**Hand-over after customer visit: wheeled, folding, two-armed robot with five-finger hands**

The customer fits out training halls where robots learn handling tasks, and builds the same robots into its own picking and bench stations. It wants 100 a year.

**Work**
- 21 driven axes, besides wheels and fingers; their control software is built for that number.
- 5 kg per arm at the tool flange.
- The hands must come off and leave a flange with six M4 threads on a 49 mm circle, for the customer's own tools.
- Pick and place at 500 to 1,800 mm above the floor, in front of the base.
- With one hand, put 3 kg down 500 mm beyond the front of the base, at 1,000 mm height.
- Record a view of the work from the head and from each hand.

**Getting about**
- Dry indoor floors with people around. 1.2 m/s forward, upright and unladen.
- Ramps of 1 in 12 with all driven wheels gripping; floor edges of 5 mm from rest.
- At most 700 x 700 mm in plan with the arms hanging, and 1,850 mm high.
- Must fold to 1,550 mm or less for the van.
- At most 140 kg with battery.

**Power and safety**
- 48 V, to suit their chargers. Four hours of mixed work on a charge.
- Emergency stop to ISO 13850, in reach of someone standing or crouching behind it.
- Limbs must not drop when power is cut, and a trapped person must be freed without drive power.
- No cables outside that can catch.

**Our side:** we have a general machine shop with sheet metal work, welding, printing, painting and assembly. Regular suppliers cover moulding, all common casting methods, forging, extrusion, gears, springs, rubber, circuit boards and catalogue drives.

---

**Reaching over a bench**

1. **A folding leg carries the trunk.** The shoulders stand 80 mm behind the base's middle and the bumper 290 mm before it, so 370 mm of reach is lost. An arm measures 327 + 285 + 97 = 709 mm to the hand's mounting face, and about 809 mm to the middle of the palm. On a lifting mast the hand would get 809 - 370 = 439 mm past the base, and 500 is asked. With ankle, knee and hip, a 30° lean brings the shoulders 532 x sin 30° = 266 mm forward, and the hand gets about 650 mm out at 1,000 mm height. The leg also folds: shin 48° forward, thigh 82° back and trunk upright give 330 + 167 + 35 + 845 = 1,377 mm, with the elbows bent.

2. **The 21 axes.** Ankle, knee, hip, waist roll and waist yaw make five, the neck has two and each arm seven. Six would place a hand; the seventh lets the elbow swing clear while the hand stays put.

3. **Balance sets the leg's torque.** I estimate the upright centre of mass at 32 mm behind the base's middle and 464 mm high. Two level arms with 5 kg each move it to (126 x 32 - 17.5 x 300 - 10 x 629) / 136, about 55 mm ahead. The controller holds it within 110 mm ahead and 50 behind. At that limit the ankle carries (136 x 0.110 + 66 x 0.080) x 9.81 = 200 N m.

**One hollow joint in four sizes**

4. **Every large joint is built alike.** A frameless motor, strain wave reducer, brake and two encoders sit round an open tube, so the cables pass on the axis. Ordinary gearmotors would push the loom outside, where it catches.

| Size | Used at | Motor x ratio x 0.75 | Rated / peak, N m |
|---|---|---|---|
| Column | leg, waist | 2.4 x 160 x 0.75 = 288 | 280 / 480 |
| Shoulder | arm 1, 2 | 0.8 x 100 x 0.75 = 60 | 60 / 120 |
| Elbow | arm 3, 4 | 0.4 x 100 x 0.75 = 30 | 30 / 60 |
| Wrist | arm 5, 6, 7 | 0.14 x 100 x 0.75 = 10.5 | 10 / 20 |

   The payload alone asks 5 x 9.81 x 0.709 = 35 N m of the shoulder; with the arm's own weight I estimate about 60, so it works at its rating. Its brake holds 1.1 x 100 = 110 N m. The same 5 kg asks 19 N m of the elbow and 5 of the wrist. The neck's bought 3 N m servos carry about 1 N m.

5. **Leg and trunk are aluminium plates, joined by a milled pelvis block.** The plates are 12 mm in the shin and 15 mm in the thigh. Opposite each drive at ankle, knee, hip and waist roll, a hollow trunnion runs in a 60 x 78 bearing, so the joint isn't overhung. The trunnion slides, and only the drive's output bearing locates the link along the axis. The robot tips over its front castors, at most 238 mm ahead, before the ankle carries more than (136 x 0.238 + 66 x 0.080) x 9.81 = 369 N m. All of it enters the drive side's cheek, whose outer M8 screws stand 104 mm apart: 369 / 0.104 = 3.5 kN, against about 16 kN of preload in an M8 of class 8.8.

6. **Arm links are sand castings in A356.** They are curved and hollow, and most of them link two joints. Milling from solid can't reach round their cable passages, and 200 of each kind a year don't justify die-casting tools. Only the seats are milled.

7. **A belt drives the wrist bend.** The tilt joint's 58 mm barrel fills the place where both wrist axes cross. The bend motor therefore sits 92.5 mm higher, and a 15 mm toothed belt on equal pulleys brings its motion down.

**Six wheels on a ramp**

8. **Rockers carry the drive wheels.** Castors stand at the corners and 140 mm hub motors in the middle. In a rigid frame at the foot of a 1 in 12 ramp, the front castors rise 198 / 12 = 16.5 mm and lift the drive wheels 9 mm off the floor. So each drive wheel shares a steel rocker with its rear castor, pivoted 105 mm behind the axle. The ramp then asks 16.5 / 303 = 3.1° of its 4°. The wheels turn at 1,230°/s, which gives 1.5 m/s.

**Hands, eyes and letting go**

9. **Hands and cameras.** A bought six-axis force sensor carries the flange of six M4 on 49 mm, and an adapter joins the bought hand to it. A depth camera on an outrigger looks along each hand; others sit in head and chest. A lidar that stands up through the deck watches the way ahead.

10. **Stopping.** Stop buttons sit on the chest's back at 1,172 mm and on the base's back at 125 mm. Through a two-channel relay they open two contactors in series, and every brake closes. Three held buttons on the chest free the column or one arm straight from the battery; the drivers short the motor windings, so the limb sinks slowly.

11. **Supply.** A 48 V, 40 Ah battery holds 1.92 kWh and slides in low at the front. A converter in the chest makes 24 V for the arms.

**Making**
- Plates: laser-cut, with seats milled and dowel holes reamed.
- Joint housings, shafts and flanges: turned and drilled in jigs. The column's flange is steel, the others aluminium.
- Foot, shin, thigh and waist covers and the collar round the neck: moulded ABS, 3 mm thick.
- Chest, head and pelvis covers, and those over the wrist cameras' leads: printed PA12, which spares a mould for each of a dozen shapes.
- Skirt and rear panel: rolled steel sheet.
- Bought: reducers, motors, brakes, bearings, encoders, servos, hands, wheels, cameras, lidar, tilt sensor, battery, safety parts and hoist.

**Assembly and service**
1. Build each joint on the bench; the screws that fix it in its link also clamp it shut.
2. Fit electronics and rockers to the floor plate, then top plate and deck.
3. Build shin and foot aside and set them on the base, then add pelvis and thigh, feeding the trunk cable.
4. Set the chest frame with its yaw joint into the waist yoke.
5. Build the arms from the shoulder down, with a keyed plug in most links, cover the cameras' leads, and fit the arms.
6. Add chest covers and head; slide in the battery, then fit skirt and rear panel, which come off for service.

**Check against the brief**
- 100 a year: the processes suit it; not costed.
- 21 axes: met.
- 5 kg at the flange: to be tested, as the shoulder has no margin. Its mean torque over a work cycle has to be worked out first; above 60 N m it needs a bigger drive. In the palm at full reach I allow 4 kg.
- Tool flange: met.
- 500 to 1,800 mm: met, about 195 mm past the base at the bottom (ankle 48°, knee 100°, hip 66°) and 310 at the top, upright.
- 3 kg at 500 mm out: met on reach, 650 mm; balance to be tested.
- Views: met from the head. At the hands the palm hides the inside of a grasp from its own camera; we must ask the customer whether that will do, or move the outrigger to the palm's side.
- 1.2 m/s: met, 1.5 forward and upright; otherwise the controller allows 0.3. The brakes give 2 x 6 / 0.07 = 171 N, so a stop from 1.5 m/s takes at least 0.83 m.
- People around: missed. The bumper gives only 7 mm, and the lidar reports to the computer alone. A safety scanner that stops the wheels in time must be added.
- Ramp: met upright with the arms hanging: the climb takes 126 x 9.81 / 12 = 103 of the motors' 229 N, and the drive wheels carry at least 390, so a friction of 0.27 is enough. With the centre of mass near its forward limit, the drive wheels carry too little weight and can slide. So a tilt sensor on the floor plate tells the controller of every ramp, and it keeps the trunk upright and the arms down there. Edge of 5 mm: to be tested; I expect 6. The skirt clears the floor by 15 mm, so a 20 mm sill is out.
- Plan: met, about 601 wide over the wrist cameras and 596 long over bumper and stop button. Height: met, 1,680. Folded: met, 1,377.
- Mass: met, 126.4 kg.
- 48 V: met. Four hours: to be tested; the battery allows a mean of 480 W.
- ISO 13850: missed until both buttons get yellow backgrounds. The lower one sits under the standard's 0.6 m, which the risk assessment must justify, and the circuit's performance level is still to be worked out. Limbs held without power: met; the column's brakes hold 3 x 160 = 480 N m against at most 369, and the shoulder's and elbow's 1.8 and nearly 1.5 times their level load. Freeing a trapped person: to be tested at the arms, since a released limb sinks slowly and must be pushed by hand against its gearing. Missed at the column, which sinks onto the person with up to 66 x 9.81 = 650 N. So a wheeled hoist, not in the model yet, must come with each robot, to be hooked to the lifting eye behind the neck before the button is pressed, so that it takes that weight and raises the trunk. This lift is still to be tested against the friction in the gearing.
- No outside cables: met. At the wrists each camera's lead would run about 80 mm in the open beside its outrigger, so a closed cover there takes it in, from the sensor's side to the camera's socket.

Weak spots: balance, and keeping the hands off the thighs, rest on the controller. Nothing backs it up, so safety is missed here. A separate safety controller must read the joints' encoders and open the contactors just beyond those limits, before the robot can tip or a hand reach a thigh. One driver board reads both encoders of a joint, so we have to work out how the angle still reaches the safety controller when that board fails, and how soon it must act. A stop there at full speed is still to be tested, since the trunk's swing may carry the robot over. Beyond the controller's limits of balance the ankle can exceed its mean rating, though the robot tips before it reaches the peak. The hip can reach its rating when the trunk leans with both loaded arms out, so the controller must cap that lean, at an angle still to be calculated. The neck has no brakes, so in a stop the head can sink: its pitch servo must get one. Plain finger drives would let a grip loosen and drop the load, so we buy hands whose finger drives lock without power, yet can be released by hand to free a person.

The model that follows doesn't have the safety controller, the safety scanner, the hoist, the neck's brake or the yellow backgrounds yet. We won't release the robot for building until they are in.

design.py (build123d, millimetres) builds the pieces and their assembly, and ends with product, the parts list, where each made piece names the folder of its shop programs. Part 1 of 6:

FILE: design.py
"""RealMan a wheeled, folding, two-armed robot with 21 axes and two five-finger hands."""

import math
from bisect import bisect
from collections import defaultdict, namedtuple
from dataclasses import dataclass
from functools import cache
from itertools import accumulate, groupby

from build123d import *


# ---------------------------------------------------------------- skeleton
# The robot looks along -y; its left arm is on +x. Above the base, y counts from the column's axis and z from the floor.
COLUMN_Y = 80  # the column stands behind the middle of the base
ANKLE_Z, KNEE_Z, HIP_Z, ROLL_Z, WAIST_Z = 330, 580, 835, 951, 1040
SHOULDER_X, SHOULDER_Z = 190, 1367
UPPER_ARM, FOREARM, WRIST_TO_FLANGE = 327, 285, 97
NOD_Z, TOP_Z = 1536, 1680
WALL = 3  # of covers
MOULD_DRAFT = 0.6  # of moulded covers
LEAN = math.tan(math.radians(MOULD_DRAFT))
SHUT_OFF_ANGLE = 3  # of the edges at which cavity and core shut on each other
SHUT_OFF = math.tan(math.radians(SHUT_OFF_ANGLE))
SEAM = 0.4  # between two covers
PLAY = 0.04  # on the diameter of a pilot
TIGHT, FIRM = 0.02, 0.04  # on the diameter of a bearing's seat or a press fit that is also clamped, and of one that holds alone
SNUG, SLIDING = 0.01, 0.15  # a thin bearing's grip, and the play of a joint in its link
LEAD_IN = 0.4
DOWEL_PLAY, DOWEL_PLACE = 0.1, 0.05  # on the diameter of a hole in which a dowel slides, and the zone in which the axes of a piece's dowel holes and pilots lie

# ---------------------------------------------------------------- ways to draw
UP, DOWN = (0, 0, 1), (0, 0, -1)
LEFT, RIGHT = (1, 0, 0), (-1, 0, 0)
BACK, FRONT = (0, 1, 0), (0, -1, 0)
FAR = 600  # reaches past any piece


def polar(radius, degrees):
    return radius * math.cos(math.radians(degrees)), radius * math.sin(math.radians(degrees))


def circle_of(diameter, count, first=0):
    return [polar(diameter / 2, first + 360 * k / count) for k in range(count)]


def corners(x, y):
    return [(x, y), (-x, y), (-x, -y), (x, -y)]


def mirrored(half):
    """A whole outline from its half on +x; a point is (x, y) or (x, y, corner radius)."""
    return [*half, *[(-p[0], *p[1:]) for p in half[::-1] if p[0]]]


def outline(points):
    """A face from corners (x, y) or (x, y, corner radius)."""
    edges, ends = [], []
    for before, here, after in zip(points[-1:] + points[:-1], points, points[1:] + points[:1]):
        p = Vector(*here[:2])
        if len(here) < 3 or not here[2]:
            ends.append((p, p))
            continue
        a, b = (Vector(*before[:2]) - p).normalized(), (Vector(*after[:2]) - p).normalized()
        half = math.acos(a.dot(b)) / 2
        ends.append((p + a * here[2] / math.tan(half), p + b * here[2] / math.tan(half)))
        edges.append(Edge.make_three_point_arc(ends[-1][0], p + (a + b).normalized() * (here[2] / math.sin(half) - here[2]), ends[-1][1]))
    edges += [Edge.make_line(a[1], b[0]) for a, b in zip(ends, ends[1:] + ends[:1]) if (a[1] - b[0]).length > 1e-6]
    face = Face(Wire.combine(edges)[0])
    return face if face.normal_at().Z > 0 else -face


def oblong(x0, x1, y0, y1, radius=0):
    return outline([(x0, y0, radius), (x1, y0, radius), (x1, y1, radius), (x0, y1, radius)])


def disc(diameter, x=0, y=0):
    return Face(Wire.make_circle(diameter / 2, Plane((x, y, 0))))


def lever(r0, y0, r1, y1):
    """Two circles on the y axis, joined by their tangents."""
    lean = math.degrees(math.asin((r0 - r1) / (y1 - y0)))
    (a, b), (c, d) = polar(r0, lean), polar(r1, lean)
    return Face(Wire([Edge.make_line((a, y0 + b), (c, y1 + d)), Edge.make_three_point_arc((c, y1 + d), (0, y1 + r1), (-c, y1 + d)),
                      Edge.make_line((-c, y1 + d), (-a, y0 + b)), Edge.make_three_point_arc((-a, y0 + b), (0, y0 - r0), (a, y0 + b))]))


def prism(face, axis, start, end):
    """A face pulled along an axis. Its x and y are: along "x", y and z; along "y", x and z; along "z", x and y."""
    plane, way = {"x": (Plane.YZ.offset(start), LEFT), "y": (Plane.XZ.offset(-start), BACK), "z": (Plane.XY.offset(start), UP)}[axis]
    return Solid.extrude(plane * face, Vector(way) * (end - start))


def block(x0, x1, y0, y1, z0, z1):
    return prism(oblong(x0, x1, y0, y1), "z", z0, z1)


def rod(diameter, at, along, length):
    return Solid.make_cylinder(diameter / 2, length, Plane(at, z_dir=along))


def chamfered(profile):
    """The corners of a turned profile; (r, z, c) has its corner broken by c."""
    points = []
    for before, here, after in zip(profile[-1:] + profile[:-1], profile, profile[1:] + profile[:1]):
        if len(here) < 3:
            points.append(here)
            continue
        for other in (before, after):
            share = here[2] / math.dist(here[:2], other[:2])
            points.append(tuple(round(h + (o - h) * share, 4) for h, o in zip(here[:2], other[:2])))
    return points


def section_of(profile):
    """A turned profile as a sketch for revolve()."""
    return Plane.XZ * outline(chamfered(profile))


def ring(bore, outside, z0, z1):
    return [(bore / 2, z0), (outside / 2, z0), (outside / 2, z1), (bore / 2, z1)]


# ---------------------------------------------------------------- holes and screws
Thread = namedtuple("Thread", "pitch clear head key")
METRIC = {2: Thread(0.4, 2.4, 3.8, 1.5), 2.5: Thread(0.45, 2.9, 4.5, 2), 3: Thread(0.5, 3.4, 5.5, 2.5), 4: Thread(0.7, 4.5, 7, 3),
          5: Thread(0.8, 5.5, 8.5, 4), 6: Thread(1, 6.6, 10, 5), 8: Thread(1.25, 9, 13, 6), 10: Thread(1.5, 11, 16, 8), 12: Thread(1.75, 13.5, 18, 10)}
Bore = namedtuple("Bore", "at along d depth tap tap_depth flat through sink ream well", defaults=(0, 0, False, False, 0, False, 0))
SUNK = 0.3  # a countersunk head lies so far under the surface


def plain(d, at, along, depth):
    """A drilled hole through a wall of that depth."""
    return Bore(tuple(at), tuple(along), d, depth, through=True)


def clear(m, at, along, depth):
    return plain(METRIC[m].clear, at, along, depth)


def reamed(d, at, along, depth, through=True):
    """For a dowel."""
    return Bore(tuple(at), tuple(along), d, depth, through=through, ream=True)


def slip_fit(d, at, along, depth, through=True):
    """For a dowel that is pressed into another piece; the room lets a pair of them go in beside a pilot."""
    return reamed(d + DOWEL_PLAY, at, along, depth, through)


def countersunk(m, at, along, depth):
    return clear(m, at, along, depth)._replace(sink=round(2.24 * m + 2 * SUNK, 2))


def spotface(m, at, along, depth):
    return Bore(tuple(at), tuple(along), METRIC[m].head + (0.5 if m < 4 else 1), depth, flat=True)


def tapped(m, at, along, depth, through=False):
    pitch = METRIC[m].pitch
    return Bore(tuple(at), tuple(along), round(m - pitch, 2), depth if through else depth + 2 * pitch, m, depth, through=through)


def drill(holes):
    """Takes the holes out of the piece that is being built; a blind one ends in the drill's point."""
    for flat in (True, False):
        cutters = []
        for hole in (h for h in holes if h.flat == flat):
            r, point = hole.d / 2, 0 if hole.flat or hole.through else 0.3 * hole.d
            side = [(r, -0.5), (r, hole.depth)]
            if hole.tap:
                side = [(hole.tap / 2, -0.5), (hole.tap / 2, hole.tap_depth)] + ([] if hole.through else [(r, hole.tap_depth), (r, hole.depth)])
            if hole.well:  # a countersink at the foot of a wider hole
                side = [(hole.sink / 2, -0.5), (hole.sink / 2, hole.well), (r, hole.well + hole.sink / 2 - r), (r, hole.depth)]
            elif hole.sink:
                side = [(hole.sink / 2 + 0.5, -0.5), (r, hole.sink / 2 - r), (r, hole.depth)]
            cutters.append(Plane(hole.at, z_dir=hole.along) * Solid.revolve(section_of([(0, -0.5), *side, (0, hole.depth + point)]), 360, Axis.Z))
        if cutters:
            add(cutters, mode=Mode.SUBTRACT)


def threads_of(holes):
    """The tapped holes of a bought unit, as product lists them."""
    return [{"male": False, "d": h.tap, "pitch": METRIC[h.tap].pitch, "from": list(h.at), "to": list(Vector(h.at) + Vector(h.along) * h.tap_depth)} for h in holes if h.tap]


def make_cap_screw(m, length):
    """ISO 4762."""
    size = METRIC[m]
    with BuildPart() as screw:
        revolve(section_of([(0, -length), (m / 2, -length, 0.12 * m), (m / 2, 0), (size.head / 2, 0), (size.head / 2, m, 0.1 * m), (0, m)]), Axis.Z)
        with BuildSketch(Plane.XY.offset(m)):
            RegularPolygon(size.key / 2, 6, major_radius=False)
        extrude(amount=-0.55 * m, mode=Mode.SUBTRACT)
    return screw.part


def make_button_screw(m, length):
    """ISO 7380."""
    with BuildPart() as screw:
        revolve(section_of([(0, -length), (m / 2, -length, 0.12 * m), (m / 2, 0), (0.95 * m, 0), (0.95 * m, 0.08 * m), (0.86 * m, 0.22 * m), (0.4 * m, 0.55 * m), (0, 0.55 * m)]), Axis.Z)
        with BuildSketch(Plane.XY.offset(0.55 * m)):
            RegularPolygon(0.31 * m, 6, major_radius=False)
        extrude(amount=-0.35 * m, mode=Mode.SUBTRACT)
    return screw.part


def make_countersunk_screw(m, length):
    """ISO 10642."""
    with BuildPart() as screw:
        revolve(section_of([(0, -length), (m / 2, -length, 0.12 * m), (m / 2, -0.62 * m), (1.12 * m, 0), (0, 0)]), Axis.Z)
        with BuildSketch():
            RegularPolygon(0.31 * m, 6, major_radius=False)
        extrude(amount=-0.44 * m, mode=Mode.SUBTRACT)
    return screw.part


def make_tapping_screw(d, length):
    """Pan head, for plastics."""
    with BuildPart() as screw:
        revolve(section_of([(0, -length), (0.1 * d, -length), (d / 2, 0.8 * d - length), (d / 2, 0), (0.95 * d, 0), (0.95 * d, 0.48 * d), (0.62 * d, 0.83 * d), (0, 0.83 * d)]), Axis.Z)
        with Locations((0, 0, 0.83 * d)):
            Box(d, 0.2 * d, 0.8 * d, mode=Mode.SUBTRACT)
            Box(0.2 * d, d, 0.8 * d, mode=Mode.SUBTRACT)
    return screw.part


def make_dowel(d, length):
    """ISO 2338."""
    return make_turned([(0, 0), (d / 2, 0, 0.1 * d), (d / 2, length, 0.1 * d), (0, length)])


def make_turned(profile, holes=(), slots=()):
    """A round piece, its drilled holes and its slots."""
    with BuildPart() as piece:
        revolve(section_of(profile), Axis.Z)
        drill(holes)
        for slot in slots:
            add(slot, mode=Mode.SUBTRACT)
    return piece.part


Bearing = namedtuple("Bearing", "name bore outside width grams")


def raceway(b, play=0):
    """The inner ring's outside, with the groove in which the balls hold it."""
    r, groove, middle = b.bore / 2 + 0.16 * (b.outside - b.bore) + play, 0.08 * (b.outside - b.bore), b.width / 2
    return [(r, middle - groove), (r - groove, middle), (r, middle + groove)]


def make_inner_ring(b):
    r = raceway(b)[0][0]
    return make_turned([(b.bore / 2, 0), (r, 0), *raceway(b), (r, b.width), (b.bore / 2, b.width)])


def make_outer_ring(b):
    """With its balls and shields."""
    balls = raceway(b, 0.05)[::-1]
    inner, race = balls[0][0], b.outside / 2 - 0.16 * (b.outside - b.bore)
    return make_turned([(inner, 0.3), (race, 0.3), (race, 0), (b.outside / 2, 0), (b.outside / 2, b.width), (race, b.width), (race, b.width - 0.3), (inner, b.width - 0.3), *balls])


# ---------------------------------------------------------------- flowing shapes
def even(rows, step):
    """Rows at even steps, on curves that pass through the given ones and never overshoot them."""
    runs = [math.hypot(b[0] - a[0], max(abs(v - u) for u, v in zip(a[1:], b[1:]))) for a, b in zip(rows, rows[1:])]
    rates = [[(v - u) / h for u, v in zip(a, b)] for a, b, h in zip(rows, rows[1:], runs)]
    slopes = [rates[0], *([2 * p * q / (p + q) if p * q > 0 else 0 for p, q in zip(a, b)] for a, b in zip(rates, rates[1:])), rates[-1]]
    out, count = [], max(round(sum(runs) / step), 5)
    for i in range(count + 1):
        s, k = i * sum(runs) / count, 0
        while k < len(runs) - 1 and s > runs[k]:
            s, k = s - runs[k], k + 1
        t, h = s / runs[k], runs[k]
        out.append([(1 + 2 * t) * (1 - t) ** 2 * a + t * (1 - t) ** 2 * h * p + t * t * (3 - 2 * t) * b + t * t * (t - 1) * h * q
                    for a, b, p, q in zip(rows[k], rows[k + 1], slopes[k], slopes[k + 1])])
    return out


def thinned(rows, wall, signs):
    """The rows of the room inside a wall; signs says which way each size moves."""
    out = []
    for k, row in enumerate(rows):
        a, b = rows[max(k - 1, 0)], rows[min(k + 1, len(rows) - 1)]
        out.append([row[0], *(v + sign * wall * min(math.hypot(1, (q - p) / (b[0] - a[0])), 3.5) for v, p, q, sign in zip(row[1:], a[1:], b[1:], signs))])
    return out


def oval(x, y0, y1, half, n):
    """The outline across x: y0 to y1 wide and twice half high; n is 2 for an ellipse."""
    y, wide, edges = (y0 + y1) / 2, (y1 - y0) / 2, []
    for high in (half, -half):
        turns = [k * math.pi / 200 for k in range(201)]
        fine = [Vector(x, y + wide * math.copysign(abs(math.cos(t)) ** (2 / n), math.cos(t)), high * abs(math.sin(t)) ** (2 / n) if 0 < t < 3.14 else 0) for t in turns]
        run = [0, *accumulate((b - a).length for a, b in zip(fine, fine[1:]))]
        spots = [(bisect(run, s := run[-1] * k / 10) - 1, s) for k in range(1, 10)]
        points = [fine[0], *(fine[i] + (fine[i + 1] - fine[i]) * ((s - run[i]) / (run[i + 1] - run[i])) for i, s in spots), fine[-1]]
        ways = [Vector(0, 0, math.copysign(run[-1] / 10, way * high)) for way in (1, -1)]
        edges.append(Edge.make_spline(points, ways, parameters=list(range(11)), scale=False))
    return Wire(edges)


def limb(rows, wall=0, step=9):
    """A smooth solid along x through rows (x, y0, y1, half height, n); with wall, the room inside it."""
    rows = even(rows, step)
    return Solid.make_loft([oval(*row) for row in (thinned(rows, wall, (1, -1, -1, 0)) if wall else rows)])


def girth(z, flat, half, front, back):
    """The outline of the trunk at one height: a flat breast, and flanks that sweep round to the back."""
    side = [(flat, -front), (flat + 0.52 * (half - flat), -0.82 * front), (flat + 0.87 * (half - flat), -0.5 * front), (half, 0), (0.91 * half, 0.52 * back), (0.65 * half, 0.9 * back), (0.3 * half, back)]
    left, right = [Vector(x, y, z) for x, y in side], [Vector(-x, y, z) for x, y in side[::-1]]
    return Wire([Edge.make_spline(left, parameters=list(range(7))), Edge.make_line(left[-1], right[0]), Edge.make_spline(right, parameters=list(range(7))), Edge.make_line(right[-1], left[0])])


def trunk(rows, wall=0, step=22):
    """A smooth solid along z through rows (z, flat, half, front, back); with wall, the room inside it, open at both ends."""
    rows = even(rows, step)
    if wall:
        rows = thinned(rows, wall, (-0.3, -1, -1, -1))
        rows[0][0], rows[-1][0] = rows[0][0] - 0.5, rows[-1][0] + 0.5
    return Solid.make_loft([girth(*row) for row in rows])


# ---------------------------------------------------------------- plates and covers in general
Plate = namedtuple("Plate", "face thickness seats holes step", defaults=[None])  # lies on z = 0; a step runs right across its +y end, as (width, depth)
Seat = namedtuple("Seat", "x y d depth")  # a bored recess in a plate's top, or a bore through it
BOSS, BOSS_FLOOR = 10, 2.5  # of covers, for M3 screws
MAGNET_D, MAGNET_L, PEG = 6, 4, 6.1  # a trim that hides screws clings to their heads


def make_plate(plate):
    with BuildPart() as piece:
        extrude(plate.face, plate.thickness, dir=UP)
        for seat in plate.seats:
            r, top = seat.d / 2, plate.thickness
            add(Pos(seat.x, seat.y) * Solid.revolve(section_of([(0, top - seat.depth), (r, top - seat.depth), (r, top - LEAD_IN), (r + LEAD_IN, top), (0, top)]), 360, Axis.Z), mode=Mode.SUBTRACT)
        if plate.step:
            width, depth = plate.step
            add(block(-FAR, FAR, plate.face.bounding_box().max.Y - width, FAR, plate.thickness - depth, plate.thickness), mode=Mode.SUBTRACT)
        drill(plate.holes)
    return piece.part


def pierced(face, *windows):
    return Face(face.outer_wire(), [window.outer_wire() for window in windows])


def tapered(face, plane, length):
    """A prism on a plane that narrows by the mould's draft."""
    return plane.location * Solid.extrude_taper(face.face(), (0, 0, length), MOULD_DRAFT)


def boss(d, at, way, length):
    """With draft; d is at its tip."""
    return Solid.make_cone(d / 2, d / 2 + length * LEAN, length, Plane(at, z_dir=way))


def screw_wells(fixings, shape=boss):
    return [shape(6.4, seat, way, 150) for seat, (_, way) in zip(head_seats(fixings), fixings)]


def hollowed(skin, room, fixings=(), solid=(), shape=rod):
    """A cover: its skin less its room. At each fixing (a point on the frame, and the way out) a boss reaches in, with a deep seat for the screw."""
    kept = [shape(BOSS, at, way, 150) for at, way in fixings] + list(solid)
    shell = skin - (room.cut(*kept) if kept else room)
    for (at, way), well in zip(fixings, screw_wells(fixings, shape)):
        shell -= well + rod(METRIC[3].clear, Vector(at) - Vector(way), way, BOSS_FLOOR + 2)
    return shell


def head_seats(fixings):
    return [tuple(Vector(at) + Vector(way) * BOSS_FLOOR) for at, way in fixings]


def peg(head, way):
    """Reaches from a trim to its magnet, which stands on a screw's head."""
    return rod(PEG, Vector(head) + Vector(way) * MAGNET_L, way, 60)


def make_magnet():
    return make_turned([(0, 0), (MAGNET_D / 2, 0, 0.15), (MAGNET_D / 2, MAGNET_L, 0.15), (0, MAGNET_L)])


def cut_from(shell, within=(), without=()):
    """One cover out of a shell."""
    with BuildPart() as cover:
        add(shell)
        for region in within:
            add(region, mode=Mode.INTERSECT)
        for region in without:
            add(region, mode=Mode.SUBTRACT)
    return cover.part


def half_space(axis, side, start=SEAM / 2):
    limits = [-FAR, FAR, -FAR, FAR, 0, 2 * TOP_Z]
    limits["xyz".index(axis) * 2 + (side < 0)] = side * start
    return block(*limits)


# ---------------------------------------------------------------- joint modules
OUTPUT_FACE = 0.5
BOARD_T = 1.6
# The thin bearings have clearance C4: the grip on both rings and the warm aluminium shafts close it by up to 0.018.
B6700, B6703 = Bearing("thin ball bearing 6700-2RS C4 10x15x4", 10, 15, 4, 2), Bearing("thin ball bearing 6703-2RS C4 17x23x4", 17, 23, 4, 4)
B6704, B6706 = Bearing("thin ball bearing 6704-2RS C4 20x27x4", 20, 27, 4, 6), Bearing("thin ball bearing 6706-2RS C4 30x37x4", 30, 37, 4, 8)
Core = namedtuple("Core", "name main small seal key bore power signal poles")  # motor shaft's and cable tube's bearings, seal, key, the tube's bore, its insert's two bores, pole pairs of output and motor
Rear = namedtuple("Rear", "name outside brake brake_length brake_nm screws m leads")  # brake chamber and driver board
ARM_CORE = Core("Arm", B6703, B6700, (20, 26), (2, 8), 8.2, 4.2, 3.3, (25, 34))
COLUMN_CORE = Core("Column", B6706, B6704, (35, 42), (4, 12), 17, 6.2, 9, (48, 64))
SMALL_REAR = Rear("Wrist", 42, 32, 8, 0.14, 37, 2, 2.5)
MIDDLE_REAR = Rear("Arm", 54, 42, 10, 0.4, 48, 2, 3.5)  # through the gearing, nearly 1.5 times what the level forearm and its load ask
SHOULDER_REAR = Rear("Shoulder", 64, 50, 14, 1.1, 57, 2, 4.5)  # and 1.8 times the level arm and its load
LARGE_REAR = Rear("Column", 102, 84, 14, 3, 93, 3, 5)
WAVE_GAP, WAVE_FREE, WAVE_WALL, WAVE_BITE = 1.6, 2.8, 0.8, 0.1  # the wave spring in front of the floating bearing: fitted, free, its width, and how far it is drawn into each seat
SEAL_W, BEARING_SHOULDER = 4, 1  # a stock shaft seal's width, and the rings that seal, spring and rear bearing stop on
GEAR_GAP = 1.5  # over the wave generator: four times the scatter of the lengths that place it
CUP_T, CUP_BOSS, CUP_BORE, CUP_FACE, CUP_BOSS_T, SPLINE_T = 0.5, 52, 26, 3, 4.5, 14  # the column's size 32 cup: wall, boss, and the face that the flange bears on; and its circular spline's thickness
CUP_SCREWS, CROWN = circle_of(40, 8, 22.5), (30, 4)  # eight M8 from inside the cup; the boss on the column's flange that holds the cable insert
OUTPUT_BORE, ROLLERS, ROLLER_STEP = 83, 94, -17  # the column's output bearing: its bore, and its rollers' circle, which lies below the step and the output's threads
POLE, TRACK_GAP = 1.28, 3.6  # the encoders: width of a pole, and from master to nonius track
CHIP_H, AIR_GAP = 0.9, 0.3  # an encoder chip's height on its board, and from its top to the track that it reads
INSERT_T, INSULATOR_T = 4, 0.5
HOUSING_DROP = 3.6  # from the motor shaft's foot to the housing's
RING_DROP = HOUSING_DROP + INSULATOR_T - CHIP_H - AIR_GAP  # and to both tracks
BRAKE_SCREWS, BRAKE_DIMPLE = (30, 150), 0.8  # two set screws stand in the brake's body


@dataclass(frozen=True)
class Size:
    name: str
    rim: float  # of the output flange, and of the links on both sides
    gear: float  # the reducer's outside
    gear_length: float
    wave: float
    output: float  # the rigid ring
    spigot: float  # on the flange
    fixed_circle: float
    output_circle: float
    m: float  # of the screws and dowels on both circles
    count: int
    stator: float
    stator_bore: float
    stack: float
    winding: float  # at each end of the stack
    plate: float  # thickness of the front plate
    flange: float  # of the housing's flange
    rim_top: float
    spigot_top: float
    core: Core
    rear: Rear
    ratio: int
    motor_nm: float
    volts: int
    dowel_angle: float  # of the output's dowels, clear of its screws
    rated: float  # at the output: the lesser of what motor and reducer give
    peak: float
    seal_rise: float = 3  # the seal's boss reaches so far into the reducer
    cup: bool = False  # the flexspline is a cup and turns the output; otherwise it is a hat, and stands

    def __post_init__(self):
        """The stations along the axis, from the output down."""
        z = {"land": self.spigot_top if self.spigot > self.output_circle else self.rim_top, "ring_top": -self.m - 0.5, "gear_foot": -self.gear_length}
        z["crown"] = self.spigot_top + CROWN[1] * self.cup
        z["insert_top"] = z["crown"] - 2
        z["tube_top"] = z["insert_top"] - INSERT_T - 1
        z["plate_foot"] = z["gear_foot"] - self.plate
        z["seat"] = z["plate_foot"] - self.flange  # bears on the link
        z["seal_top"] = z["gear_foot"] + self.seal_rise
        z["seal_foot"] = z["seal_top"] - SEAL_W
        z["spring_top"] = z["seal_foot"] - BEARING_SHOULDER
        z["wave_foot"] = z["spring_top"] - WAVE_GAP  # the wave generator stops on the front bearing
        z["hub_foot"] = z["wave_foot"] - self.core.main.width
        z["stack_top"] = z["hub_foot"] - 1
        z["stack_foot"] = z["stack_top"] - self.stack
        z["wall_top"] = z["stack_foot"] - self.winding - 0.5
        z["wall_foot"] = z["wall_top"] - BEARING_SHOULDER - self.core.main.width
        z["brake_foot"] = z["wall_foot"] - self.rear.brake_length
        z["shaft_foot"] = z["brake_foot"] - 0.3
        z["housing_foot"] = z["shaft_foot"] - HOUSING_DROP
        z["tube_foot"] = z["housing_foot"] + 1
        z["board_foot"] = z["housing_foot"] - INSULATOR_T - BOARD_T
        z["spline_top"] = z["gear_foot"] + SPLINE_T
        z["wave_top"] = z["spline_top"] + 5 if self.cup else OUTPUT_FACE - 1
        z["nose_foot"] = z["wave_top"] - self.core.small.width
        z["shaft_top"] = z["nose_foot"] - 1
        z["body"] = self.stator + 4
        self.__dict__.update({name: round(value, 2) for name, value in z.items()})


WRIST = Size("Wrist", 58, 54, 10, 29, 43, 43, 48.5, 35, 2.5, 4, 38, 25, 10, 2, 2.5, 3, 5, 15, ARM_CORE, SMALL_REAR, 100, 0.14, 24, 20, 10, 20)
ELBOW = Size("Elbow", 72, 68, 12, 39, 54, 54, 61, 46, 3, 6, 50, 30, 12, 2, 2.5, 3, 5, 15, ARM_CORE, MIDDLE_REAR, 100, 0.4, 24, 15, 30, 60)
SHOULDER = Size("Shoulder", 82, 78, 14, 48, 64, 64, 71, 56, 3, 6, 60, 36, 16, 2, 2.5, 3, 5, 15, ARM_CORE, SHOULDER_REAR, 100, 0.8, 24, 60, 60, 120)
COLUMN = Size("Column", 118, 116, 41, 80, 98, 80, 109, 90, 4, 16, 98, 62, 15, 3.5, 2, 3, 4, 11, COLUMN_CORE, LARGE_REAR, 160, 2.4, 48, 0, 280, 480, 4.6, True)
FLAT, TAIL_FLAT = 0.8, 0.4  # on the motor shaft: they drive the wave generator and the brake's hub
COLLAR_SCREW_Z, COLLAR_SCREW_DEPTH = 6, 8  # from the flange's rim, and into its spigot

FIXING = {"Wrist": 20, "Elbow": 20, "Shoulder": 25, "Column": 50}  # length of the screws that hold a joint in its link
DOWELS = {"Wrist": (16, 3.5, 4), "Elbow": (18, 4, 4), "Shoulder": (20, 4, 4), "Column": (32, 7, 7)}  # length of the fixed dowels, how far they stand out, and how far the output's do
OUTPUT_DOWEL, SLOT_TRAVEL = 24, 0.25  # a dowel's room in a ring's slot, each way


def fixing_depth(s):
    """Of their threads in the link."""
    return FIXING[s.name] + s.seat - s.ring_top + 2 * METRIC[s.m].pitch


def fixed_spots(s):
    return circle_of(s.fixed_circle, s.count, 180 / s.count)


def output_spots(s):
    return circle_of(s.output_circle, s.count, 180 / s.count)


def fixed_dowels(s):
    """Two dowels on each side of the reducer clock it, and share its torque with the screws."""
    return circle_of(s.fixed_circle, 2)


def output_dowels(s):
    return circle_of(s.output_circle, 2, s.dowel_angle)


def dowel_depth(s):
    """Of the fixed dowels' holes in the link."""
    return DOWELS[s.name][1] + 2


def radial_ways(s):
    """The screws that hold a collar on the spigot; a whole arm hangs on twelve."""
    return circle_of(2, 12, 15) if s is SHOULDER else circle_of(2, s.count)


def board_spots(rear):
    return circle_of(rear.screws, 3, 90)


def housing_profile(s):
    """The rear bearing goes in from behind, and is shut in between its shoulder and the brake: it locates the rotor both ways."""
    main, rear, c, shoulder = (s.core.main.outside - SNUG) / 2, s.rear, LEAD_IN, s.wall_top - BEARING_SHOULDER
    return [(rear.brake / 2, s.housing_foot, c), (s.body / 2, s.housing_foot, c), (s.body / 2, s.seat), (s.gear / 2, s.seat, c), (s.gear / 2, s.plate_foot, c),
            (s.stator / 2, s.plate_foot, c), (s.stator / 2, s.stack_foot), (s.stator / 2 - 1.5, s.stack_foot), (s.stator / 2 - 1.5, s.wall_top), (main - 0.8, s.wall_top),
            (main - 0.8, shoulder), (main, shoulder), (main, s.wall_foot, c), (rear.brake / 2, s.wall_foot)]


def lead_spot(s):
    """Where the leads of motor and brake pass to the board. Each comes in through a cross hole: the motor's from beside its rear winding."""
    return 0, -s.rear.screws / 2


def brake_screw_z(s):
    return s.brake_foot + 2.7


def housing_holes(s):
    rear, wall = s.rear, (s.body - s.rear.brake) / 2
    return [*[clear(s.m, (x, y, s.plate_foot), DOWN, s.flange) for x, y in fixed_spots(s)], *[reamed(s.m, (x, y, s.plate_foot), DOWN, s.flange) for x, y in fixed_dowels(s)],
            *[tapped(rear.m, (x, y, s.housing_foot), UP, 2.5 * rear.m) for x, y in board_spots(rear)],
            *[tapped(3, (*polar(s.body / 2, angle), brake_screw_z(s)), (*polar(-1, angle), 0), wall + 0.2, through=True) for angle in BRAKE_SCREWS],
            Bore((*lead_spot(s), s.housing_foot), UP, rear.leads, s.wall_top - s.housing_foot),
            Bore((0, -s.body / 2, s.wall_top), BACK, rear.leads, 3 + rear.leads), plain(2, (0, -s.body / 2, brake_screw_z(s)), BACK, wall + 0.2)]


def make_housing(s):
    return make_turned(housing_profile(s), housing_holes(s))


def seal_boss(core):
    return core.seal[1] / 2 + 1.2


def hub_neck(core):
    """The radius of the wave generator's hub below the seal."""
    return core.main.bore / 2 + 1


def front_plate_profile(s):
    """Parts the reducer from the motor: the seal's seat in front, and behind it that of the floating bearing."""
    seal, main, boss_r, bore, c = (s.core.seal[1] - SNUG) / 2, (s.core.main.outside + PLAY) / 2, seal_boss(s.core), hub_neck(s.core) + 0.8, LEAD_IN
    hub, pilot, over_winding = s.core.main.outside / 2 + 1.5, (s.stator - PLAY) / 2, s.stack_top + s.winding + 0.5
    return [(main, s.hub_foot, c), (hub, s.hub_foot, c), (hub, over_winding), (pilot, over_winding, c), (pilot, s.plate_foot), (s.gear / 2, s.plate_foot, c), (s.gear / 2, s.gear_foot, c),
            (boss_r, s.gear_foot), (boss_r, s.seal_top, 0.2), (seal, s.seal_top, c), (seal, s.seal_foot), (bore, s.seal_foot), (bore, s.spring_top), (main, s.spring_top)]


def front_plate_holes(s):
    return fixed_holes(s, s.gear_foot, s.plate_foot) + [slip_fit(s.m, (x, y, s.gear_foot), DOWN, s.plate) for x, y in fixed_dowels(s)]


def make_front_plate(s):
    return make_turned(front_plate_profile(s), front_plate_holes(s))


def make_wave_washer(core):
    """Preloads the motor's bearings. It is squeezed by 1.2, so their lengths' scatter changes its force by a quarter."""
    outside = core.main.outside - 0.3
    return make_turned(ring(outside - 2 * WAVE_WALL, outside, -WAVE_BITE, WAVE_GAP + WAVE_BITE))


def motor_shaft_profile(s):
    seat, small, c = (s.core.main.bore + SNUG) / 2, s.core.small, 0.3
    rotor, bore, tail = s.core.main.bore / 2 + 0.8, small.bore / 2 + 1.5, (small.outside - SNUG) / 2
    shoulder = s.wall_foot + s.core.main.width
    return [(tail, s.shaft_foot, c), (seat, s.shaft_foot, c), (seat, shoulder), (rotor - PLAY / 2, shoulder, c), (rotor - PLAY / 2, s.stack_top),
            (rotor + 1, s.stack_top), (rotor + 1, s.hub_foot - 0.5), (rotor, s.hub_foot), (seat, s.hub_foot), (seat, s.shaft_top, c),
            (bore, s.shaft_top), (bore, s.shaft_foot + 4), (tail, s.shaft_foot + 4)]


def key_place(s):
    """The key lies along the shaft on +x, half sunk."""
    return Plane((s.core.main.bore / 2 + 0.8 - s.core.key[0] / 2, 0, s.stack_top - s.stack / 2 - 0.5), x_dir=UP, z_dir=LEFT)


def flat_ends(s):
    """The front flat and the tail's; each ends under its bearing's edge."""
    return s.wave_foot - 0.3, s.wall_foot + 0.3


def make_motor_shaft(s):
    with BuildPart() as shaft:
        revolve(section_of(motor_shaft_profile(s)), Axis.Z)
        with BuildSketch(key_place(s)):
            SlotOverall(s.core.key[1], s.core.key[0])
        extrude(amount=s.core.key[0], mode=Mode.SUBTRACT)
        add(block(s.core.main.bore / 2 - FLAT, FAR, -FAR, FAR, flat_ends(s)[0], s.shaft_top), mode=Mode.SUBTRACT)
        add(block(s.core.main.bore / 2 - TAIL_FLAT, FAR, -FAR, FAR, s.shaft_foot, flat_ends(s)[1]), mode=Mode.SUBTRACT)
    return shaft.part


def make_key(core):
    """DIN 6885 A."""
    with BuildPart() as key:
        with BuildSketch():
            SlotOverall(core.key[1], core.key[0])
        extrude(amount=core.key[0])
    return key.part


def cable_tube_profile(s):
    """Carries the output's angle back to the encoder."""
    seat, c = (s.core.small.bore + SNUG) / 2, 0.2
    middle = s.core.small.bore / 2 + 0.6
    return [(0, s.tube_foot), (seat, s.tube_foot, c), (seat, s.shaft_foot + 4), (middle, s.shaft_foot + 4), (middle, s.nose_foot), (seat, s.nose_foot),
            (seat, s.tube_top, c), (0, s.tube_top)]


def cable_tube_holes(s):
    """One open bore, drilled from both ends: the cables twist over its whole length."""
    half = (s.tube_top - s.tube_foot) / 2 + 1
    return [plain(s.core.bore, (0, 0, z), way, half)._replace(sink=s.core.bore + 0.5) for z, way in ((s.tube_top, DOWN), (s.tube_foot, UP))]


def make_cable_tube(s):
    return make_turned(cable_tube_profile(s), cable_tube_holes(s))


def insert_bores(core):
    """Of power and of signals, as (y, diameter)."""
    return [(side * (core.bore - d) / 2, d) for side, d in ((1, core.power), (-1, core.signal))]


def make_cable_insert(core):
    """Grips the cables in the flange, power and signals apart. It is slit, and goes in round them; the slits are left out."""
    return make_turned([(0, 0), (core.small.bore / 2 + 0.15, 0, 0.3), (core.small.bore / 2 + 0.15, INSERT_T), (0, INSERT_T)], [plain(d, (0, y, INSERT_T), DOWN, INSERT_T) for y, d in insert_bores(core)])


def tube_seat(s):
    """The radius of the flange's bore, which holds the cable tube."""
    return (s.core.small.bore + SNUG - (FIRM if s.cup else TIGHT)) / 2


def flange_underside(s):
    """From the cable tube out. Over a wave generator it is hollowed, and only a rim centres it. Over a cup it takes the boss, clears the diaphragm, and is centred round the bearing."""
    tube = tube_seat(s)
    if s.cup:
        boss_r, pilot, relief, lip = (CUP_BOSS + PLAY) / 2, (s.output + PLAY) / 2, OUTPUT_FACE + 0.8, OUTPUT_FACE - 1.5
        return [(tube, CUP_FACE, 0.3), (boss_r, CUP_FACE), (boss_r, relief, 0.3), (OUTPUT_BORE / 2, relief), (OUTPUT_BORE / 2, OUTPUT_FACE), (pilot, OUTPUT_FACE), (pilot, lip, 0.3),
                (s.output / 2 + 1.4, lip), (s.output / 2 + 1.4, OUTPUT_FACE)]
    hollow, pilot, roof, lip = s.wave / 2 + 0.1, s.wave / 2 + 1 - PLAY / 2, s.wave_top + GEAR_GAP, OUTPUT_FACE - 0.8
    return [(tube, roof, 0.3), (hollow, roof), (hollow, lip), (pilot, lip, 0.3), (pilot, OUTPUT_FACE)]


def flange_profile(s):
    tube, insert, spigot, c = tube_seat(s), s.core.small.bore / 2, (s.spigot - PLAY) / 2, LEAD_IN
    crown = [(CROWN[0] / 2, s.spigot_top), (CROWN[0] / 2, s.crown, c)] * s.cup
    return [*flange_underside(s), (s.rim / 2, OUTPUT_FACE, c), (s.rim / 2, s.rim_top, c), (spigot, s.rim_top), (spigot, s.spigot_top, c), *crown,
            (insert + 3, s.crown), (insert, s.insert_top), (insert, s.tube_top + 1), (s.core.bore / 2, s.tube_top + 1), (s.core.bore / 2, s.tube_top), (tube, s.tube_top)]


def flange_holes(s):
    """The output's dowels are pressed into it, and stand out on both sides."""
    holes = [hole(s.m, (x, y, s.land), DOWN, s.land - OUTPUT_FACE) for hole, spots in ((clear, output_spots), (reamed, output_dowels)) for x, y in spots(s)]
    holes += [plain(METRIC[s.m].head + 0.3, (x, y, OUTPUT_FACE), UP, s.rim_top - OUTPUT_FACE) for x, y in fixed_spots(s)]  # the fixing screws go in through these
    if s.cup:
        holes += [tapped(8, (x, y, CUP_FACE), UP, s.spigot_top - CUP_FACE, through=True) for x, y in CUP_SCREWS]
    else:
        holes += [tapped(s.m, (x * s.spigot / 2, y * s.spigot / 2, s.rim_top + COLLAR_SCREW_Z), (-x, -y, 0), COLLAR_SCREW_DEPTH) for x, y in radial_ways(s)]
    if s is SHOULDER:  # the ring of holes round the shoulder takes a pin spanner
        holes += [Bore((x * s.rim / 2, y * s.rim / 2, (OUTPUT_FACE + s.rim_top) / 2), (-x, -y, 0), 2.8, 3) for x, y in radial_ways(s)]
    return holes


def make_flange(s):
    return make_turned(flange_profile(s), flange_holes(s))


def fixed_holes(s, top, foot):
    """For the joint's fixing screws."""
    return [clear(s.m, (x, y, top), DOWN, top - foot) for x, y in fixed_spots(s)]


def dowel_slots(s, spots, top, foot, piloted=True):
    """In a bought ring, which is ordered so. They lie radially: its pilot centres it, and the dowels only clock it. Without a pilot, the first is a round hole."""
    r = (s.m + TIGHT) / 2
    faces = [disc(2 * r) if k == 0 and not piloted else lever(r, -SLOT_TRAVEL, r, SLOT_TRAVEL) for k in range(len(spots))]
    return [prism(Pos(x, y) * Rot(0, 0, math.degrees(math.atan2(y, x)) - 90) * face, "z", foot, top) for (x, y), face in zip(spots, faces)]


def make_fixed_ring(s, profile, top, foot):
    return make_turned(profile, fixed_holes(s, top, foot), dowel_slots(s, fixed_dowels(s), top, foot, not s.cup))


def make_flexspline(s):
    """An arm reducer's fixed part: the hat-shaped flexspline on the outer ring of a crossed-roller bearing."""
    cup, hat = s.wave / 2 + 0.1, s.gear_foot + 1.2
    return make_fixed_ring(s, [(cup, s.gear_foot), (s.gear / 2, s.gear_foot, 0.3), (s.gear / 2, s.ring_top, 0.3), (s.output / 2 + 0.1, s.ring_top), (s.output / 2 + 0.1, hat),
                               (cup + 0.7, hat), (cup + 0.7, OUTPUT_FACE - 1.5), (cup, OUTPUT_FACE - 1.5)], s.ring_top, s.gear_foot)


def output_ring_holes(s):
    """The column's end above its rollers."""
    depth, through = (14, False) if s.cup else (OUTPUT_FACE - s.gear_foot - 1.6, True)
    return [tapped(s.m, (x, y, OUTPUT_FACE), DOWN, depth, through) for x, y in output_spots(s)]


def make_output_ring(s, profile):
    holes = output_ring_holes(s)
    return make_turned(profile, holes, dowel_slots(s, output_dowels(s), OUTPUT_FACE, OUTPUT_FACE - holes[0].tap_depth))


def make_rigid_ring(s):
    """An arm reducer's output: the circular spline, which is also the inner ring of its bearing."""
    return make_output_ring(s, ring(s.wave + 2, s.output, s.gear_foot + 1.6, OUTPUT_FACE))


def make_cup(s):
    """The column's flexspline, with its diaphragm turned inward."""
    inside, mouth, top, under = s.wave / 2 + 0.1, s.gear_foot + 1, OUTPUT_FACE - 0.2, CUP_FACE - CUP_BOSS_T
    return make_turned([(CUP_BORE / 2, under), (CUP_BOSS / 2 + 1, under), (CUP_BOSS / 2 + 1, top - CUP_T), (inside, top - CUP_T, 1), (inside, mouth), (inside + CUP_T, mouth), (inside + CUP_T, top, 1.3),
                        (CUP_BOSS / 2, top), (CUP_BOSS / 2, CUP_FACE, 0.3), (CUP_BORE / 2, CUP_FACE)], [clear(8, (x, y, under), UP, CUP_BOSS_T)._replace(d=8.4) for x, y in CUP_SCREWS])


def make_circular_spline(s):
    """The column's stands, at the mouth of the cup."""
    return make_fixed_ring(s, ring(s.wave + 2 * CUP_T + 0.4, s.gear, s.gear_foot, s.spline_top), s.spline_top, s.gear_foot)


def output_race(s, play=0):
    """The outside of the output bearing's inner ring, from its foot up, with the groove in which the rollers hold it."""
    r, middle, groove = ROLLERS / 2 + play, (s.spline_top + 1 + ROLLER_STEP) / 2, 2.8
    return [(r, s.spline_top + 1), (r, middle - groove), (r - groove, middle), (r, middle + groove), (r, ROLLER_STEP - play), (s.output / 2 + play, ROLLER_STEP - play)]


def make_output_inner_ring(s):
    return make_output_ring(s, [(OUTPUT_BORE / 2, s.spline_top + 1), *output_race(s), (s.output / 2, OUTPUT_FACE, 0.3), (OUTPUT_BORE / 2, OUTPUT_FACE)])


def make_output_outer_ring(s):
    """With its rollers and seals."""
    race = output_race(s, 0.1)[:0:-1]
    return make_fixed_ring(s, [(race[-1][0], s.spline_top), (s.gear / 2, s.spline_top, 0.3), (s.gear / 2, s.ring_top, 0.3), (race[0][0], s.ring_top), *race], s.ring_top, s.spline_top)


def make_wave_generator(s):
    """Its hub reaches down to the front bearing. The seal runs on it, where it is hardened and plunge ground."""
    main, nose, neck, land, r = s.core.main.bore / 2, (s.core.small.outside - SNUG) / 2, hub_neck(s.core), s.core.seal[0] / 2, s.wave / 2
    web, cone, clear_of_boss = s.seal_top + 1, s.seal_foot + 0.3, seal_boss(s.core) + 1
    cam = [(clear_of_boss, web), (clear_of_boss, s.gear_foot + 1.5), (r, s.gear_foot + 1.5, 1), (r, s.spline_top, 1), (main + 4, s.spline_top), (main + 4, s.wave_top)] if s.cup else [(r, web), (r, s.wave_top, 1)]
    with BuildPart() as wave:
        revolve(section_of([(0, s.wave_foot), (neck, s.wave_foot, 0.2), (neck, cone), (land, cone + land - neck), (land, web), *cam,
                            (nose, s.wave_top), (nose, s.nose_foot), (nose - 0.8, s.nose_foot), (nose - 0.8, s.shaft_top), (0, s.shaft_top)]), Axis.Z)
        with BuildSketch(Plane.XY.offset(s.shaft_top)):
            Circle(main + (SNUG - FIRM) / 2)
            with Locations((main - FLAT + TIGHT, 0)):
                Rectangle(main, 2 * main, align=(Align.MIN, Align.CENTER), mode=Mode.SUBTRACT)
        extrude(amount=s.wave_foot - s.shaft_top, mode=Mode.SUBTRACT)
    return wave.part


def make_stator(s):
    """The stack, with the end windings on both sides."""
    bore, outside, top, foot = s.stator_bore / 2, (s.stator - PLAY) / 2, s.stack_top + s.winding, s.stack_foot - s.winding
    inner, outer = bore + 1, s.stator / 2 - 2
    return make_turned([(bore, s.stack_foot), (inner, s.stack_foot), (inner, foot, 0.8), (outer, foot, 0.8), (outer, s.stack_foot), (outside, s.stack_foot),
                        (outside, s.stack_top), (outer, s.stack_top), (outer, top, 0.8), (inner, top, 0.8), (inner, s.stack_top), (bore, s.stack_top)])


def make_rotor(s):
    bore, (key, _) = s.core.main.bore + 1.6, s.core.key
    with BuildPart() as rotor:
        revolve(section_of(ring(bore, s.stator_bore - 0.8, s.stack_foot, s.stack_top)), Axis.Z)
        add(block(0, bore / 2 + key / 2 + 0.1, -key / 2, key / 2, -FAR, 0), mode=Mode.SUBTRACT)
    return rotor.part


def make_seal(core):
    """Its lip looks toward the grease; the hub presses it out by 0.3."""
    land, outside = core.seal[0] / 2, core.seal[1] / 2
    return make_turned([(land + 0.6, 0), (outside, 0), (outside, SEAL_W), (outside - 0.9, SEAL_W), (outside - 0.9, 1.2), (land + 1.2, 1.2), (land + 1.2, 3.6), (land + 0.2, 3.6), (land - 0.3, 3), (land + 0.6, 1.6)])


def brake_hub_section(core, play=0):
    """Two flats drive the disc and let it slide."""
    flat = core.main.bore / 2 + 1 + play / 2
    return disc(core.main.bore + 3.5 + play) & oblong(-flat, flat, -FAR, FAR)


def make_brake_hub(core):
    """Pressed on the motor shaft's flat, up to the rear bearing's inner ring at z = 0."""
    with BuildPart() as hub:
        extrude(brake_hub_section(core), 4.5, dir=DOWN)
        with BuildSketch():
            Circle((core.main.bore + SNUG - FIRM) / 2)
            with Locations((core.main.bore / 2 - TAIL_FLAT + TIGHT, 0)):
                Rectangle(core.main.bore, core.main.bore, align=(Align.MIN, Align.CENTER), mode=Mode.SUBTRACT)
        extrude(amount=-4.5, mode=Mode.SUBTRACT)
    return hub.part


def make_brake(s):
    """Coil, springs, armature and end plate, with the slot that the disc runs in."""
    bore, outside, slot, top = s.core.main.bore / 2 + 2.25, (s.rear.brake - PLAY) / 2, s.rear.brake / 2 - 1.2, s.wall_foot
    dimples = [Bore((*polar(s.rear.brake / 2, angle), brake_screw_z(s)), (*polar(-1, angle), 0), 3.1, BRAKE_DIMPLE, flat=True) for angle in BRAKE_SCREWS]
    return make_turned([(bore, s.brake_foot), (outside, s.brake_foot), (outside, top, 0.3), (bore, top), (bore, top - 1), (slot, top - 1), (slot, top - 2.6), (bore, top - 2.6)], dimples)


def make_brake_disc(s):
    with BuildPart() as lining:
        with BuildSketch(Plane.XY.offset(s.wall_foot - 2.5)):
            Circle(s.rear.brake / 2 - 1.5)
            add(brake_hub_section(s.core, 0.1), mode=Mode.SUBTRACT)
        extrude(amount=1.4)
    return lining.part


def track_radius(pairs):
    """Of a magnetic track. Its field dies away within two poles' widths, so each chip feels only the track above it."""
    return pairs * POLE / math.pi


def encoder_outside(pairs):
    return round(2 * track_radius(pairs) + 3.2)


def make_motor_magnet(core):
    """A steel cup that stops on the motor shaft's foot at z = 0 and screens off the brake. Its track lies outside the output's, level with it."""
    bore, lip, outside = (core.main.bore + PLAY) / 2, core.small.outside / 2 - 0.5, encoder_outside(core.poles[1]) / 2
    return make_turned([(lip, -0.8), (outside - 3, -0.8), (outside - 3, -RING_DROP), (outside, -RING_DROP), (outside, 0), (bore + 1.3, 0), (bore + 1.3, 2.5), (bore, 2.5, 0.3), (bore, 0), (lip, 0)])


def make_output_magnet(core):
    """Master and nonius track on a steel ring, which stops on the tail bearing's inner ring at z = 0."""
    bore, outside = (core.small.bore + PLAY) / 2, encoder_outside(core.poles[0]) / 2
    return make_turned([(bore, -RING_DROP), (outside, -RING_DROP), (outside, -1.1), (bore + 0.8, -1.1), (bore + 0.8, 0), (bore, 0, 0.2)])


def board_outline(rear, hole):
    with BuildSketch() as sketch:
        Circle(rear.outside / 2)
        Circle(hole / 2, mode=Mode.SUBTRACT)
        with Locations(board_spots(rear)):
            Circle(rear.m / 2 + 0.1, mode=Mode.SUBTRACT)
        with Locations((0, -rear.outside / 2)):  # the leads of motor and brake come round here
            SlotCenterToCenter(rear.outside - rear.screws, rear.leads, rotation=90, mode=Mode.SUBTRACT)
    return sketch.sketch.face()


def board_hole(core):
    return math.ceil(core.bore) + (core is COLUMN_CORE) * 3


def lead_holes(s):
    """Where the leads are soldered into a driver board, inside the housing's rim: the one that comes, and the one that goes on."""
    free, (inset, pitch) = s.rear.brake / 2 - 0.6, (3.5, 7) if s is COLUMN else (2.5, 5.3)
    pair = lambda angle, side: [polar(free - inset, angle + k * side * math.degrees(pitch / 2 / free)) for k in (1, -1)]
    return {"plus": pair(37, -1), "minus": pair(143, 1), "CAN": [(free - 1.4, 0)] * 2, "release": [(1.4 - free, 0)] * 2}


def make_driver_board(s):
    with BuildPart() as board:
        extrude(board_outline(s.rear, board_hole(s.core)), BOARD_T, dir=UP)
    return board.part


def insulator(s):
    """Lies between the board's copper and the housing's rim."""
    return Plate(board_outline(s.rear, s.rear.brake - 1), INSULATOR_T, [], [])


# ---------------------------------------------------------------- arm links
# Sand castings, parted at z = 0 and aged to T6. x runs along the link and y along the bend joint, toward its black cap.
CAST_WALL = 3.6
STOCK = 1.5  # on what is milled
LEDGE = 12  # the ring that takes a joint's fixing screws

WEB = {"Shoulder": 4.5, "Elbow": 3.5, "Wrist": 3}  # under the output screws
BAND_W, BAND_T, REBATE, ELBOW_BAND = 7.5, 1.7, 0.6, 5
CAP_PLUG, CORD, GLAND = 3.2, 1, (1.5, 0.8)  # an O-ring holds each cap, squeezed by a fifth in its groove
DRAFT = math.tan(math.radians(2))
Limb = namedtuple("Limb", "driver carries plane face length rows")  # a disc on a bend joint, and a tube that holds the next roll joint
Knuckle = namedtuple("Knuckle", "driver carries plane depth radius collar rows")  # a collar on a roll joint, and a barrel that holds the next bend joint
BELT_CENTRES = 92.5
SIDE_ARM = (30.5, 41)
# rows: x, from y, to y, half height, fullness
UPPER = Limb(SHOULDER, ELBOW, 10, 48, 217, [(2, 16.5, 46.5, 38.5, 5), (26, 16.5, 46.5, 35.5, 3.6), (44, 15.5, 46, 31.5, 2.6), (68, -8, 43, 33, 2.2), (96, -36, 36, 36, 2), (217, -36, 36, 36, 2)])
FORE = Limb(ELBOW, WRIST, 8, 36, 125, [(2, 16.3, 35, 33, 5), (22, 16.3, 35, 30, 3.6), (39, 15.5, 35, 25, 2.6), (52, -4, 33, 25.5, 2.2), (70, -29, 29, 29, 2), (125, -29, 29, 29, 2)])
HAND_LINK = Limb(WRIST, None, 15, 42, 52, [(2, 23.3, 41, 26, 5), (18, 23.3, 41, 24.5, 3.6), (31, 22, 40, 22, 2.8), (37, 9, 35, 21, 2.4), (43, 0, 27, 19, 2.2)])
SHOULDER_LINK = Knuckle(SHOULDER, SHOULDER, 10, 77, 41, 59, [(2, -56, 5, 39.5, 4), (26, -55, 5, 38.5, 3.2), (42, -45, 5, 34, 2.5), (48, -36, 5, 29, 2.3)])
ELBOW_LINK = Knuckle(ELBOW, ELBOW, 8, 67, 36, 105, [(2, -54, -1, 34.5, 3.6), (24, -56, -1, 32, 3), (42, -54, -2, 28, 2.3), (58, -47, 0, 27, 2.1), (76, -40, 15, 30, 2), (93, -36, 36, 36, 2), (105, -36, 36, 36, 2)])
WRIST_BOX = Knuckle(WRIST, WRIST, 27, 62, 32, 62.5, [(2, -31, 43, 31, 5), (24, -32, 43, 31, 5), (42, -30.5, 43, 30.5, 4.5), (47, -29.5, 36, 29.5, 2.8), (52, -29, 29, 29, 2), (62.5, -29, 29, 29, 2)])
WRIST_BARREL = Knuckle(None, WRIST, 15, 62, 29, 40.8, None)
STUB, STUB_SHOULDER, STUB_BORE, STUB_CIRCLE = 25, 28, 10, 18  # the wrist barrel's trunnion
STUB_PILOT, PILOT_LENGTH = 13, 3  # centres the wrist pulley, which two dowels drive
BARREL_HOLE = 9  # a small hole in the wrist barrel's side, opposite its trunnion
STUB_SCREWS, STUB_DOWELS = circle_of(STUB_CIRCLE, 4, 45), circle_of(STUB_CIRCLE, 2)
WRIST_BEARING = Bearing("crossed-roller bearing 25x41x8", STUB, 41, 8, 45)
STUB_FOOT = SIDE_ARM[1] - WRIST_BEARING.width
COLLAR, COLLAR_FLOOR, SENSOR_FLOOR = 17, 10.2, 13.5  # a collar's length, the depth of its bore, and of the one that takes the force sensor and its cables
COLLAR_BAND = COLLAR_SCREW_Z - BAND_W / 2  # from a collar's mouth to its band
PLUG_POCKET = [(41.5, 4.5), (51, 4.5), (51, -30), (48.5, -30), (47.5, -34), (43, -39), (40, -39), (40, -24), (41.5, -24)]  # in the shoulder knuckle, for the plugs that part the arm from the chest
BELT_COVER_SCREWS = [(-30, -13), (-62, -13)]
ROLLER_AT = (-BELT_CENTRES / 2, 7)  # the screw of the belt's tension roller


def about_y(profile):
    """A solid from a profile of (radius, y) or (radius, y, corner radius)."""
    return Solid.revolve(outline(profile), 360, Axis.Y)


def about_x(profile):
    return Solid.revolve(outline([(p[1], p[0], *p[2:]) for p in profile]), 360, Axis.X)


def drafted(axis, start, end):
    """All between two stations, less the draft on both sides of the parting."""
    lean = 60 * DRAFT
    return prism(outline([(start, 0), (start + lean, -60), (end - lean, -60), (end, 0), (end - lean, 60), (start + lean, 60)]), {"x": "y", "y": "x"}[axis], -FAR, FAR)


def socket(s, mouth, inward):
    """The milled seat of a joint module, as (radius, station) from the link's mouth inward."""
    gear, bore = (s.gear + PLAY) / 2, s.body / 2 + 0.5
    return [(r, mouth + inward * depth) for r, depth in [(0, -5), (gear + LEAD_IN, -5), (gear + LEAD_IN, 0), (gear, LEAD_IN), (gear, -s.seat), (bore, -s.seat), (bore, LEDGE - s.seat + 1), (0, LEDGE - s.seat + 1)]]


def cored_socket(s, mouth, inward):
    gear, bore = s.gear / 2 - STOCK, s.body / 2 + 0.5 - STOCK
    return [(r, mouth + inward * depth) for r, depth in [(0, -8), (gear, -8), (gear, -s.seat - STOCK), (bore, -s.seat - STOCK), (bore, LEDGE - s.seat + 2), (0, LEDGE - s.seat + 2)]]


def rebate_length(collar):
    return BAND_W + 0.3 + COLLAR_BAND * collar


def rebate(s, mouth, collar):
    """Takes a rubber band; with it goes the stock on the link's end."""
    end = mouth - rebate_length(collar)
    return [(0, mouth + 9), (s.rim / 2 + 5, mouth + 9), (s.rim / 2 + 5, end), (s.rim / 2 - REBATE, end), (s.rim / 2 - REBATE, mouth), (0, mouth)]


def collar_bore(s, mouth, depth):
    return [(0, mouth + 5), (s.spigot / 2 + LEAD_IN, mouth + 5), (s.spigot / 2 + LEAD_IN, mouth), (s.spigot / 2, mouth - LEAD_IN), (s.spigot / 2, mouth - depth), (0, mouth - depth)]


def collar_seat(s):
    """Radius and width of the countersinks. They lie just above the spigot, so the screws work in shear and don't bend."""
    return s.spigot / 2 + 3, math.ceil(2.24 * s.m)


def collar_holes(s, mouth):
    """Radial screws into a spigot; the band hides their heads."""
    r, (seat, sink) = s.rim / 2 - REBATE, collar_seat(s)
    return [clear(s.m, (mouth - COLLAR_SCREW_Z, y * r, z * r), (0, -y, -z), r - s.spigot / 2 + 1)._replace(sink=sink, well=round(r - seat, 2)) for y, z in radial_ways(s)]


def collar_floor_holes(s, mouth):
    """The flange's two dowels drive the collar; its screws' heads have room."""
    floor = mouth - COLLAR_FLOOR
    return [slip_fit(s.m, (floor, y, -z), RIGHT, DOWELS[s.name][2] + 0.6, False) for y, z in output_dowels(s)] + [spotface(s.m, (floor, y, z), RIGHT, s.m + 0.3) for y, z in output_spots(s)]


def web_foot(link):
    return link.plane + link.driver.spigot_top


def web_top(link):
    return web_foot(link) + WEB[link.driver.name]


def cap_bore(link):
    return link.driver.output_circle + 9


@cache
def limb_casting(link_name):
    """The outside and the core of a limb as cast."""
    link = LIMBS[link_name]
    s, t, foot = link.driver, link.carries, web_foot(link)
    heel, crown, pad = link.plane + s.rim_top, s.rim / 2, STOCK + 1.2
    hub = about_y([(0, heel - 4), (crown, heel - 4), (crown, (heel + link.face) / 2, 30), (crown - 3, link.face), (crown - 3, link.face + 4), (0, link.face + 4)]) & drafted("y", heel - pad, link.face + pad)
    spigot, centre, cap = s.output / 2 - STOCK, s.output_circle / 2 - 5 - STOCK, cap_bore(link) / 2 - STOCK
    chamber = about_y([(0, heel - 8), (spigot, heel - 8), (spigot, foot - STOCK), (centre, foot - STOCK), (centre, web_top(link) + STOCK), (cap, web_top(link) + STOCK), (cap, link.face + 8), (0, link.face + 8)])
    guard = rod(s.output + 7, (0, -FAR, 0), BACK, FAR + web_top(link) + 0.4)
    if t:
        rows = [*link.rows[:-1], (link.length + 5, *link.rows[-1][1:])]
        outside = (limb(rows) & drafted("x", -FAR, link.length + pad)).fuse(hub)
        passage = (limb(rows, CAST_WALL) & block(19, link.length + t.seat - LEDGE, -FAR, FAR, -FAR, FAR)) - guard
        return outside, passage.fuse(chamber, about_x(cored_socket(t, link.length, -1)))
    collar = about_x([(0, link.length - COLLAR - 2), (s.rim / 2, link.length - COLLAR + 1, 5), (s.rim / 2, link.length + 5), (0, link.length + 5)]) & drafted("x", -FAR, link.length + pad)
    passage = prism(outline([(17, 38.4), (23, 38.4, 6), (37.5, 28.7, 6), (41.5, 22, 6), (43, 15), (38, 15), (37, 19.5, 4), (33.8, 24.8, 4), (21.6, 32.8, 4), (17, 32.8)]), "z", -5.5, 5.5)
    return collar.fuse(limb(link.rows, step=6), hub), passage.fuse(chamber, rod(s.output - 2 * STOCK, (link.length - SENSOR_FLOOR + STOCK, 0, 0), LEFT, 20))


def limb_holes(link):
    s, t = link.driver, link.carries
    holes = [clear(s.m, (x, web_top(link), z), FRONT, WEB[s.name]) for x, z in output_spots(s)] + [slip_fit(s.m, (x, web_top(link), -z), FRONT, WEB[s.name]) for x, z in output_dowels(s)]
    if not t:
        return holes + collar_holes(s, link.length)
    on_ledge = lambda spot: (link.length + t.seat, *(spot[::-1] if link is UPPER else spot))
    return holes + [tapped(t.m, on_ledge(spot), RIGHT, fixing_depth(t)) for spot in fixed_spots(t)] + [slip_fit(t.m, on_ledge(spot), RIGHT, dowel_depth(t), False) for spot in fixed_dowels(t)]


def make_limb(link_name):
    link = LIMBS[link_name]
    s, foot = link.driver, web_foot(link)
    heel, spigot, centre, cap = link.plane + s.rim_top + 0.3, s.output / 2, s.output_circle / 2 - 5, cap_bore(link) / 2
    outside, core = limb_casting(link_name)
    with BuildPart() as casting:
        add(outside)
        add(core, mode=Mode.SUBTRACT)
        add(about_y([(0, heel - 5), (s.rim / 2 + 0.8, heel - 5), (s.rim / 2 + 0.8, heel), (spigot + LEAD_IN, heel), (spigot, heel + LEAD_IN), (spigot, foot), (centre, foot), (centre, web_top(link)),
                     (cap, web_top(link)), (cap, link.face - LEAD_IN), (cap + LEAD_IN, link.face), (s.rim / 2 + 0.8, link.face), (s.rim / 2 + 0.8, link.face + 5), (0, link.face + 5)]), mode=Mode.SUBTRACT)
        add(about_x(rebate(link.carries or s, link.length, not link.carries)), mode=Mode.SUBTRACT)
        add(about_x(socket(link.carries, link.length, -1) if link.carries else collar_bore(s, link.length, SENSOR_FLOOR)), mode=Mode.SUBTRACT)
        drill(limb_holes(link))
    return casting.part


def mouth_of(link):
    """The wrist box reaches on past its joint's flange, to the face of the belt chamber."""
    return SIDE_ARM[1] if link is WRIST_BOX else link.plane
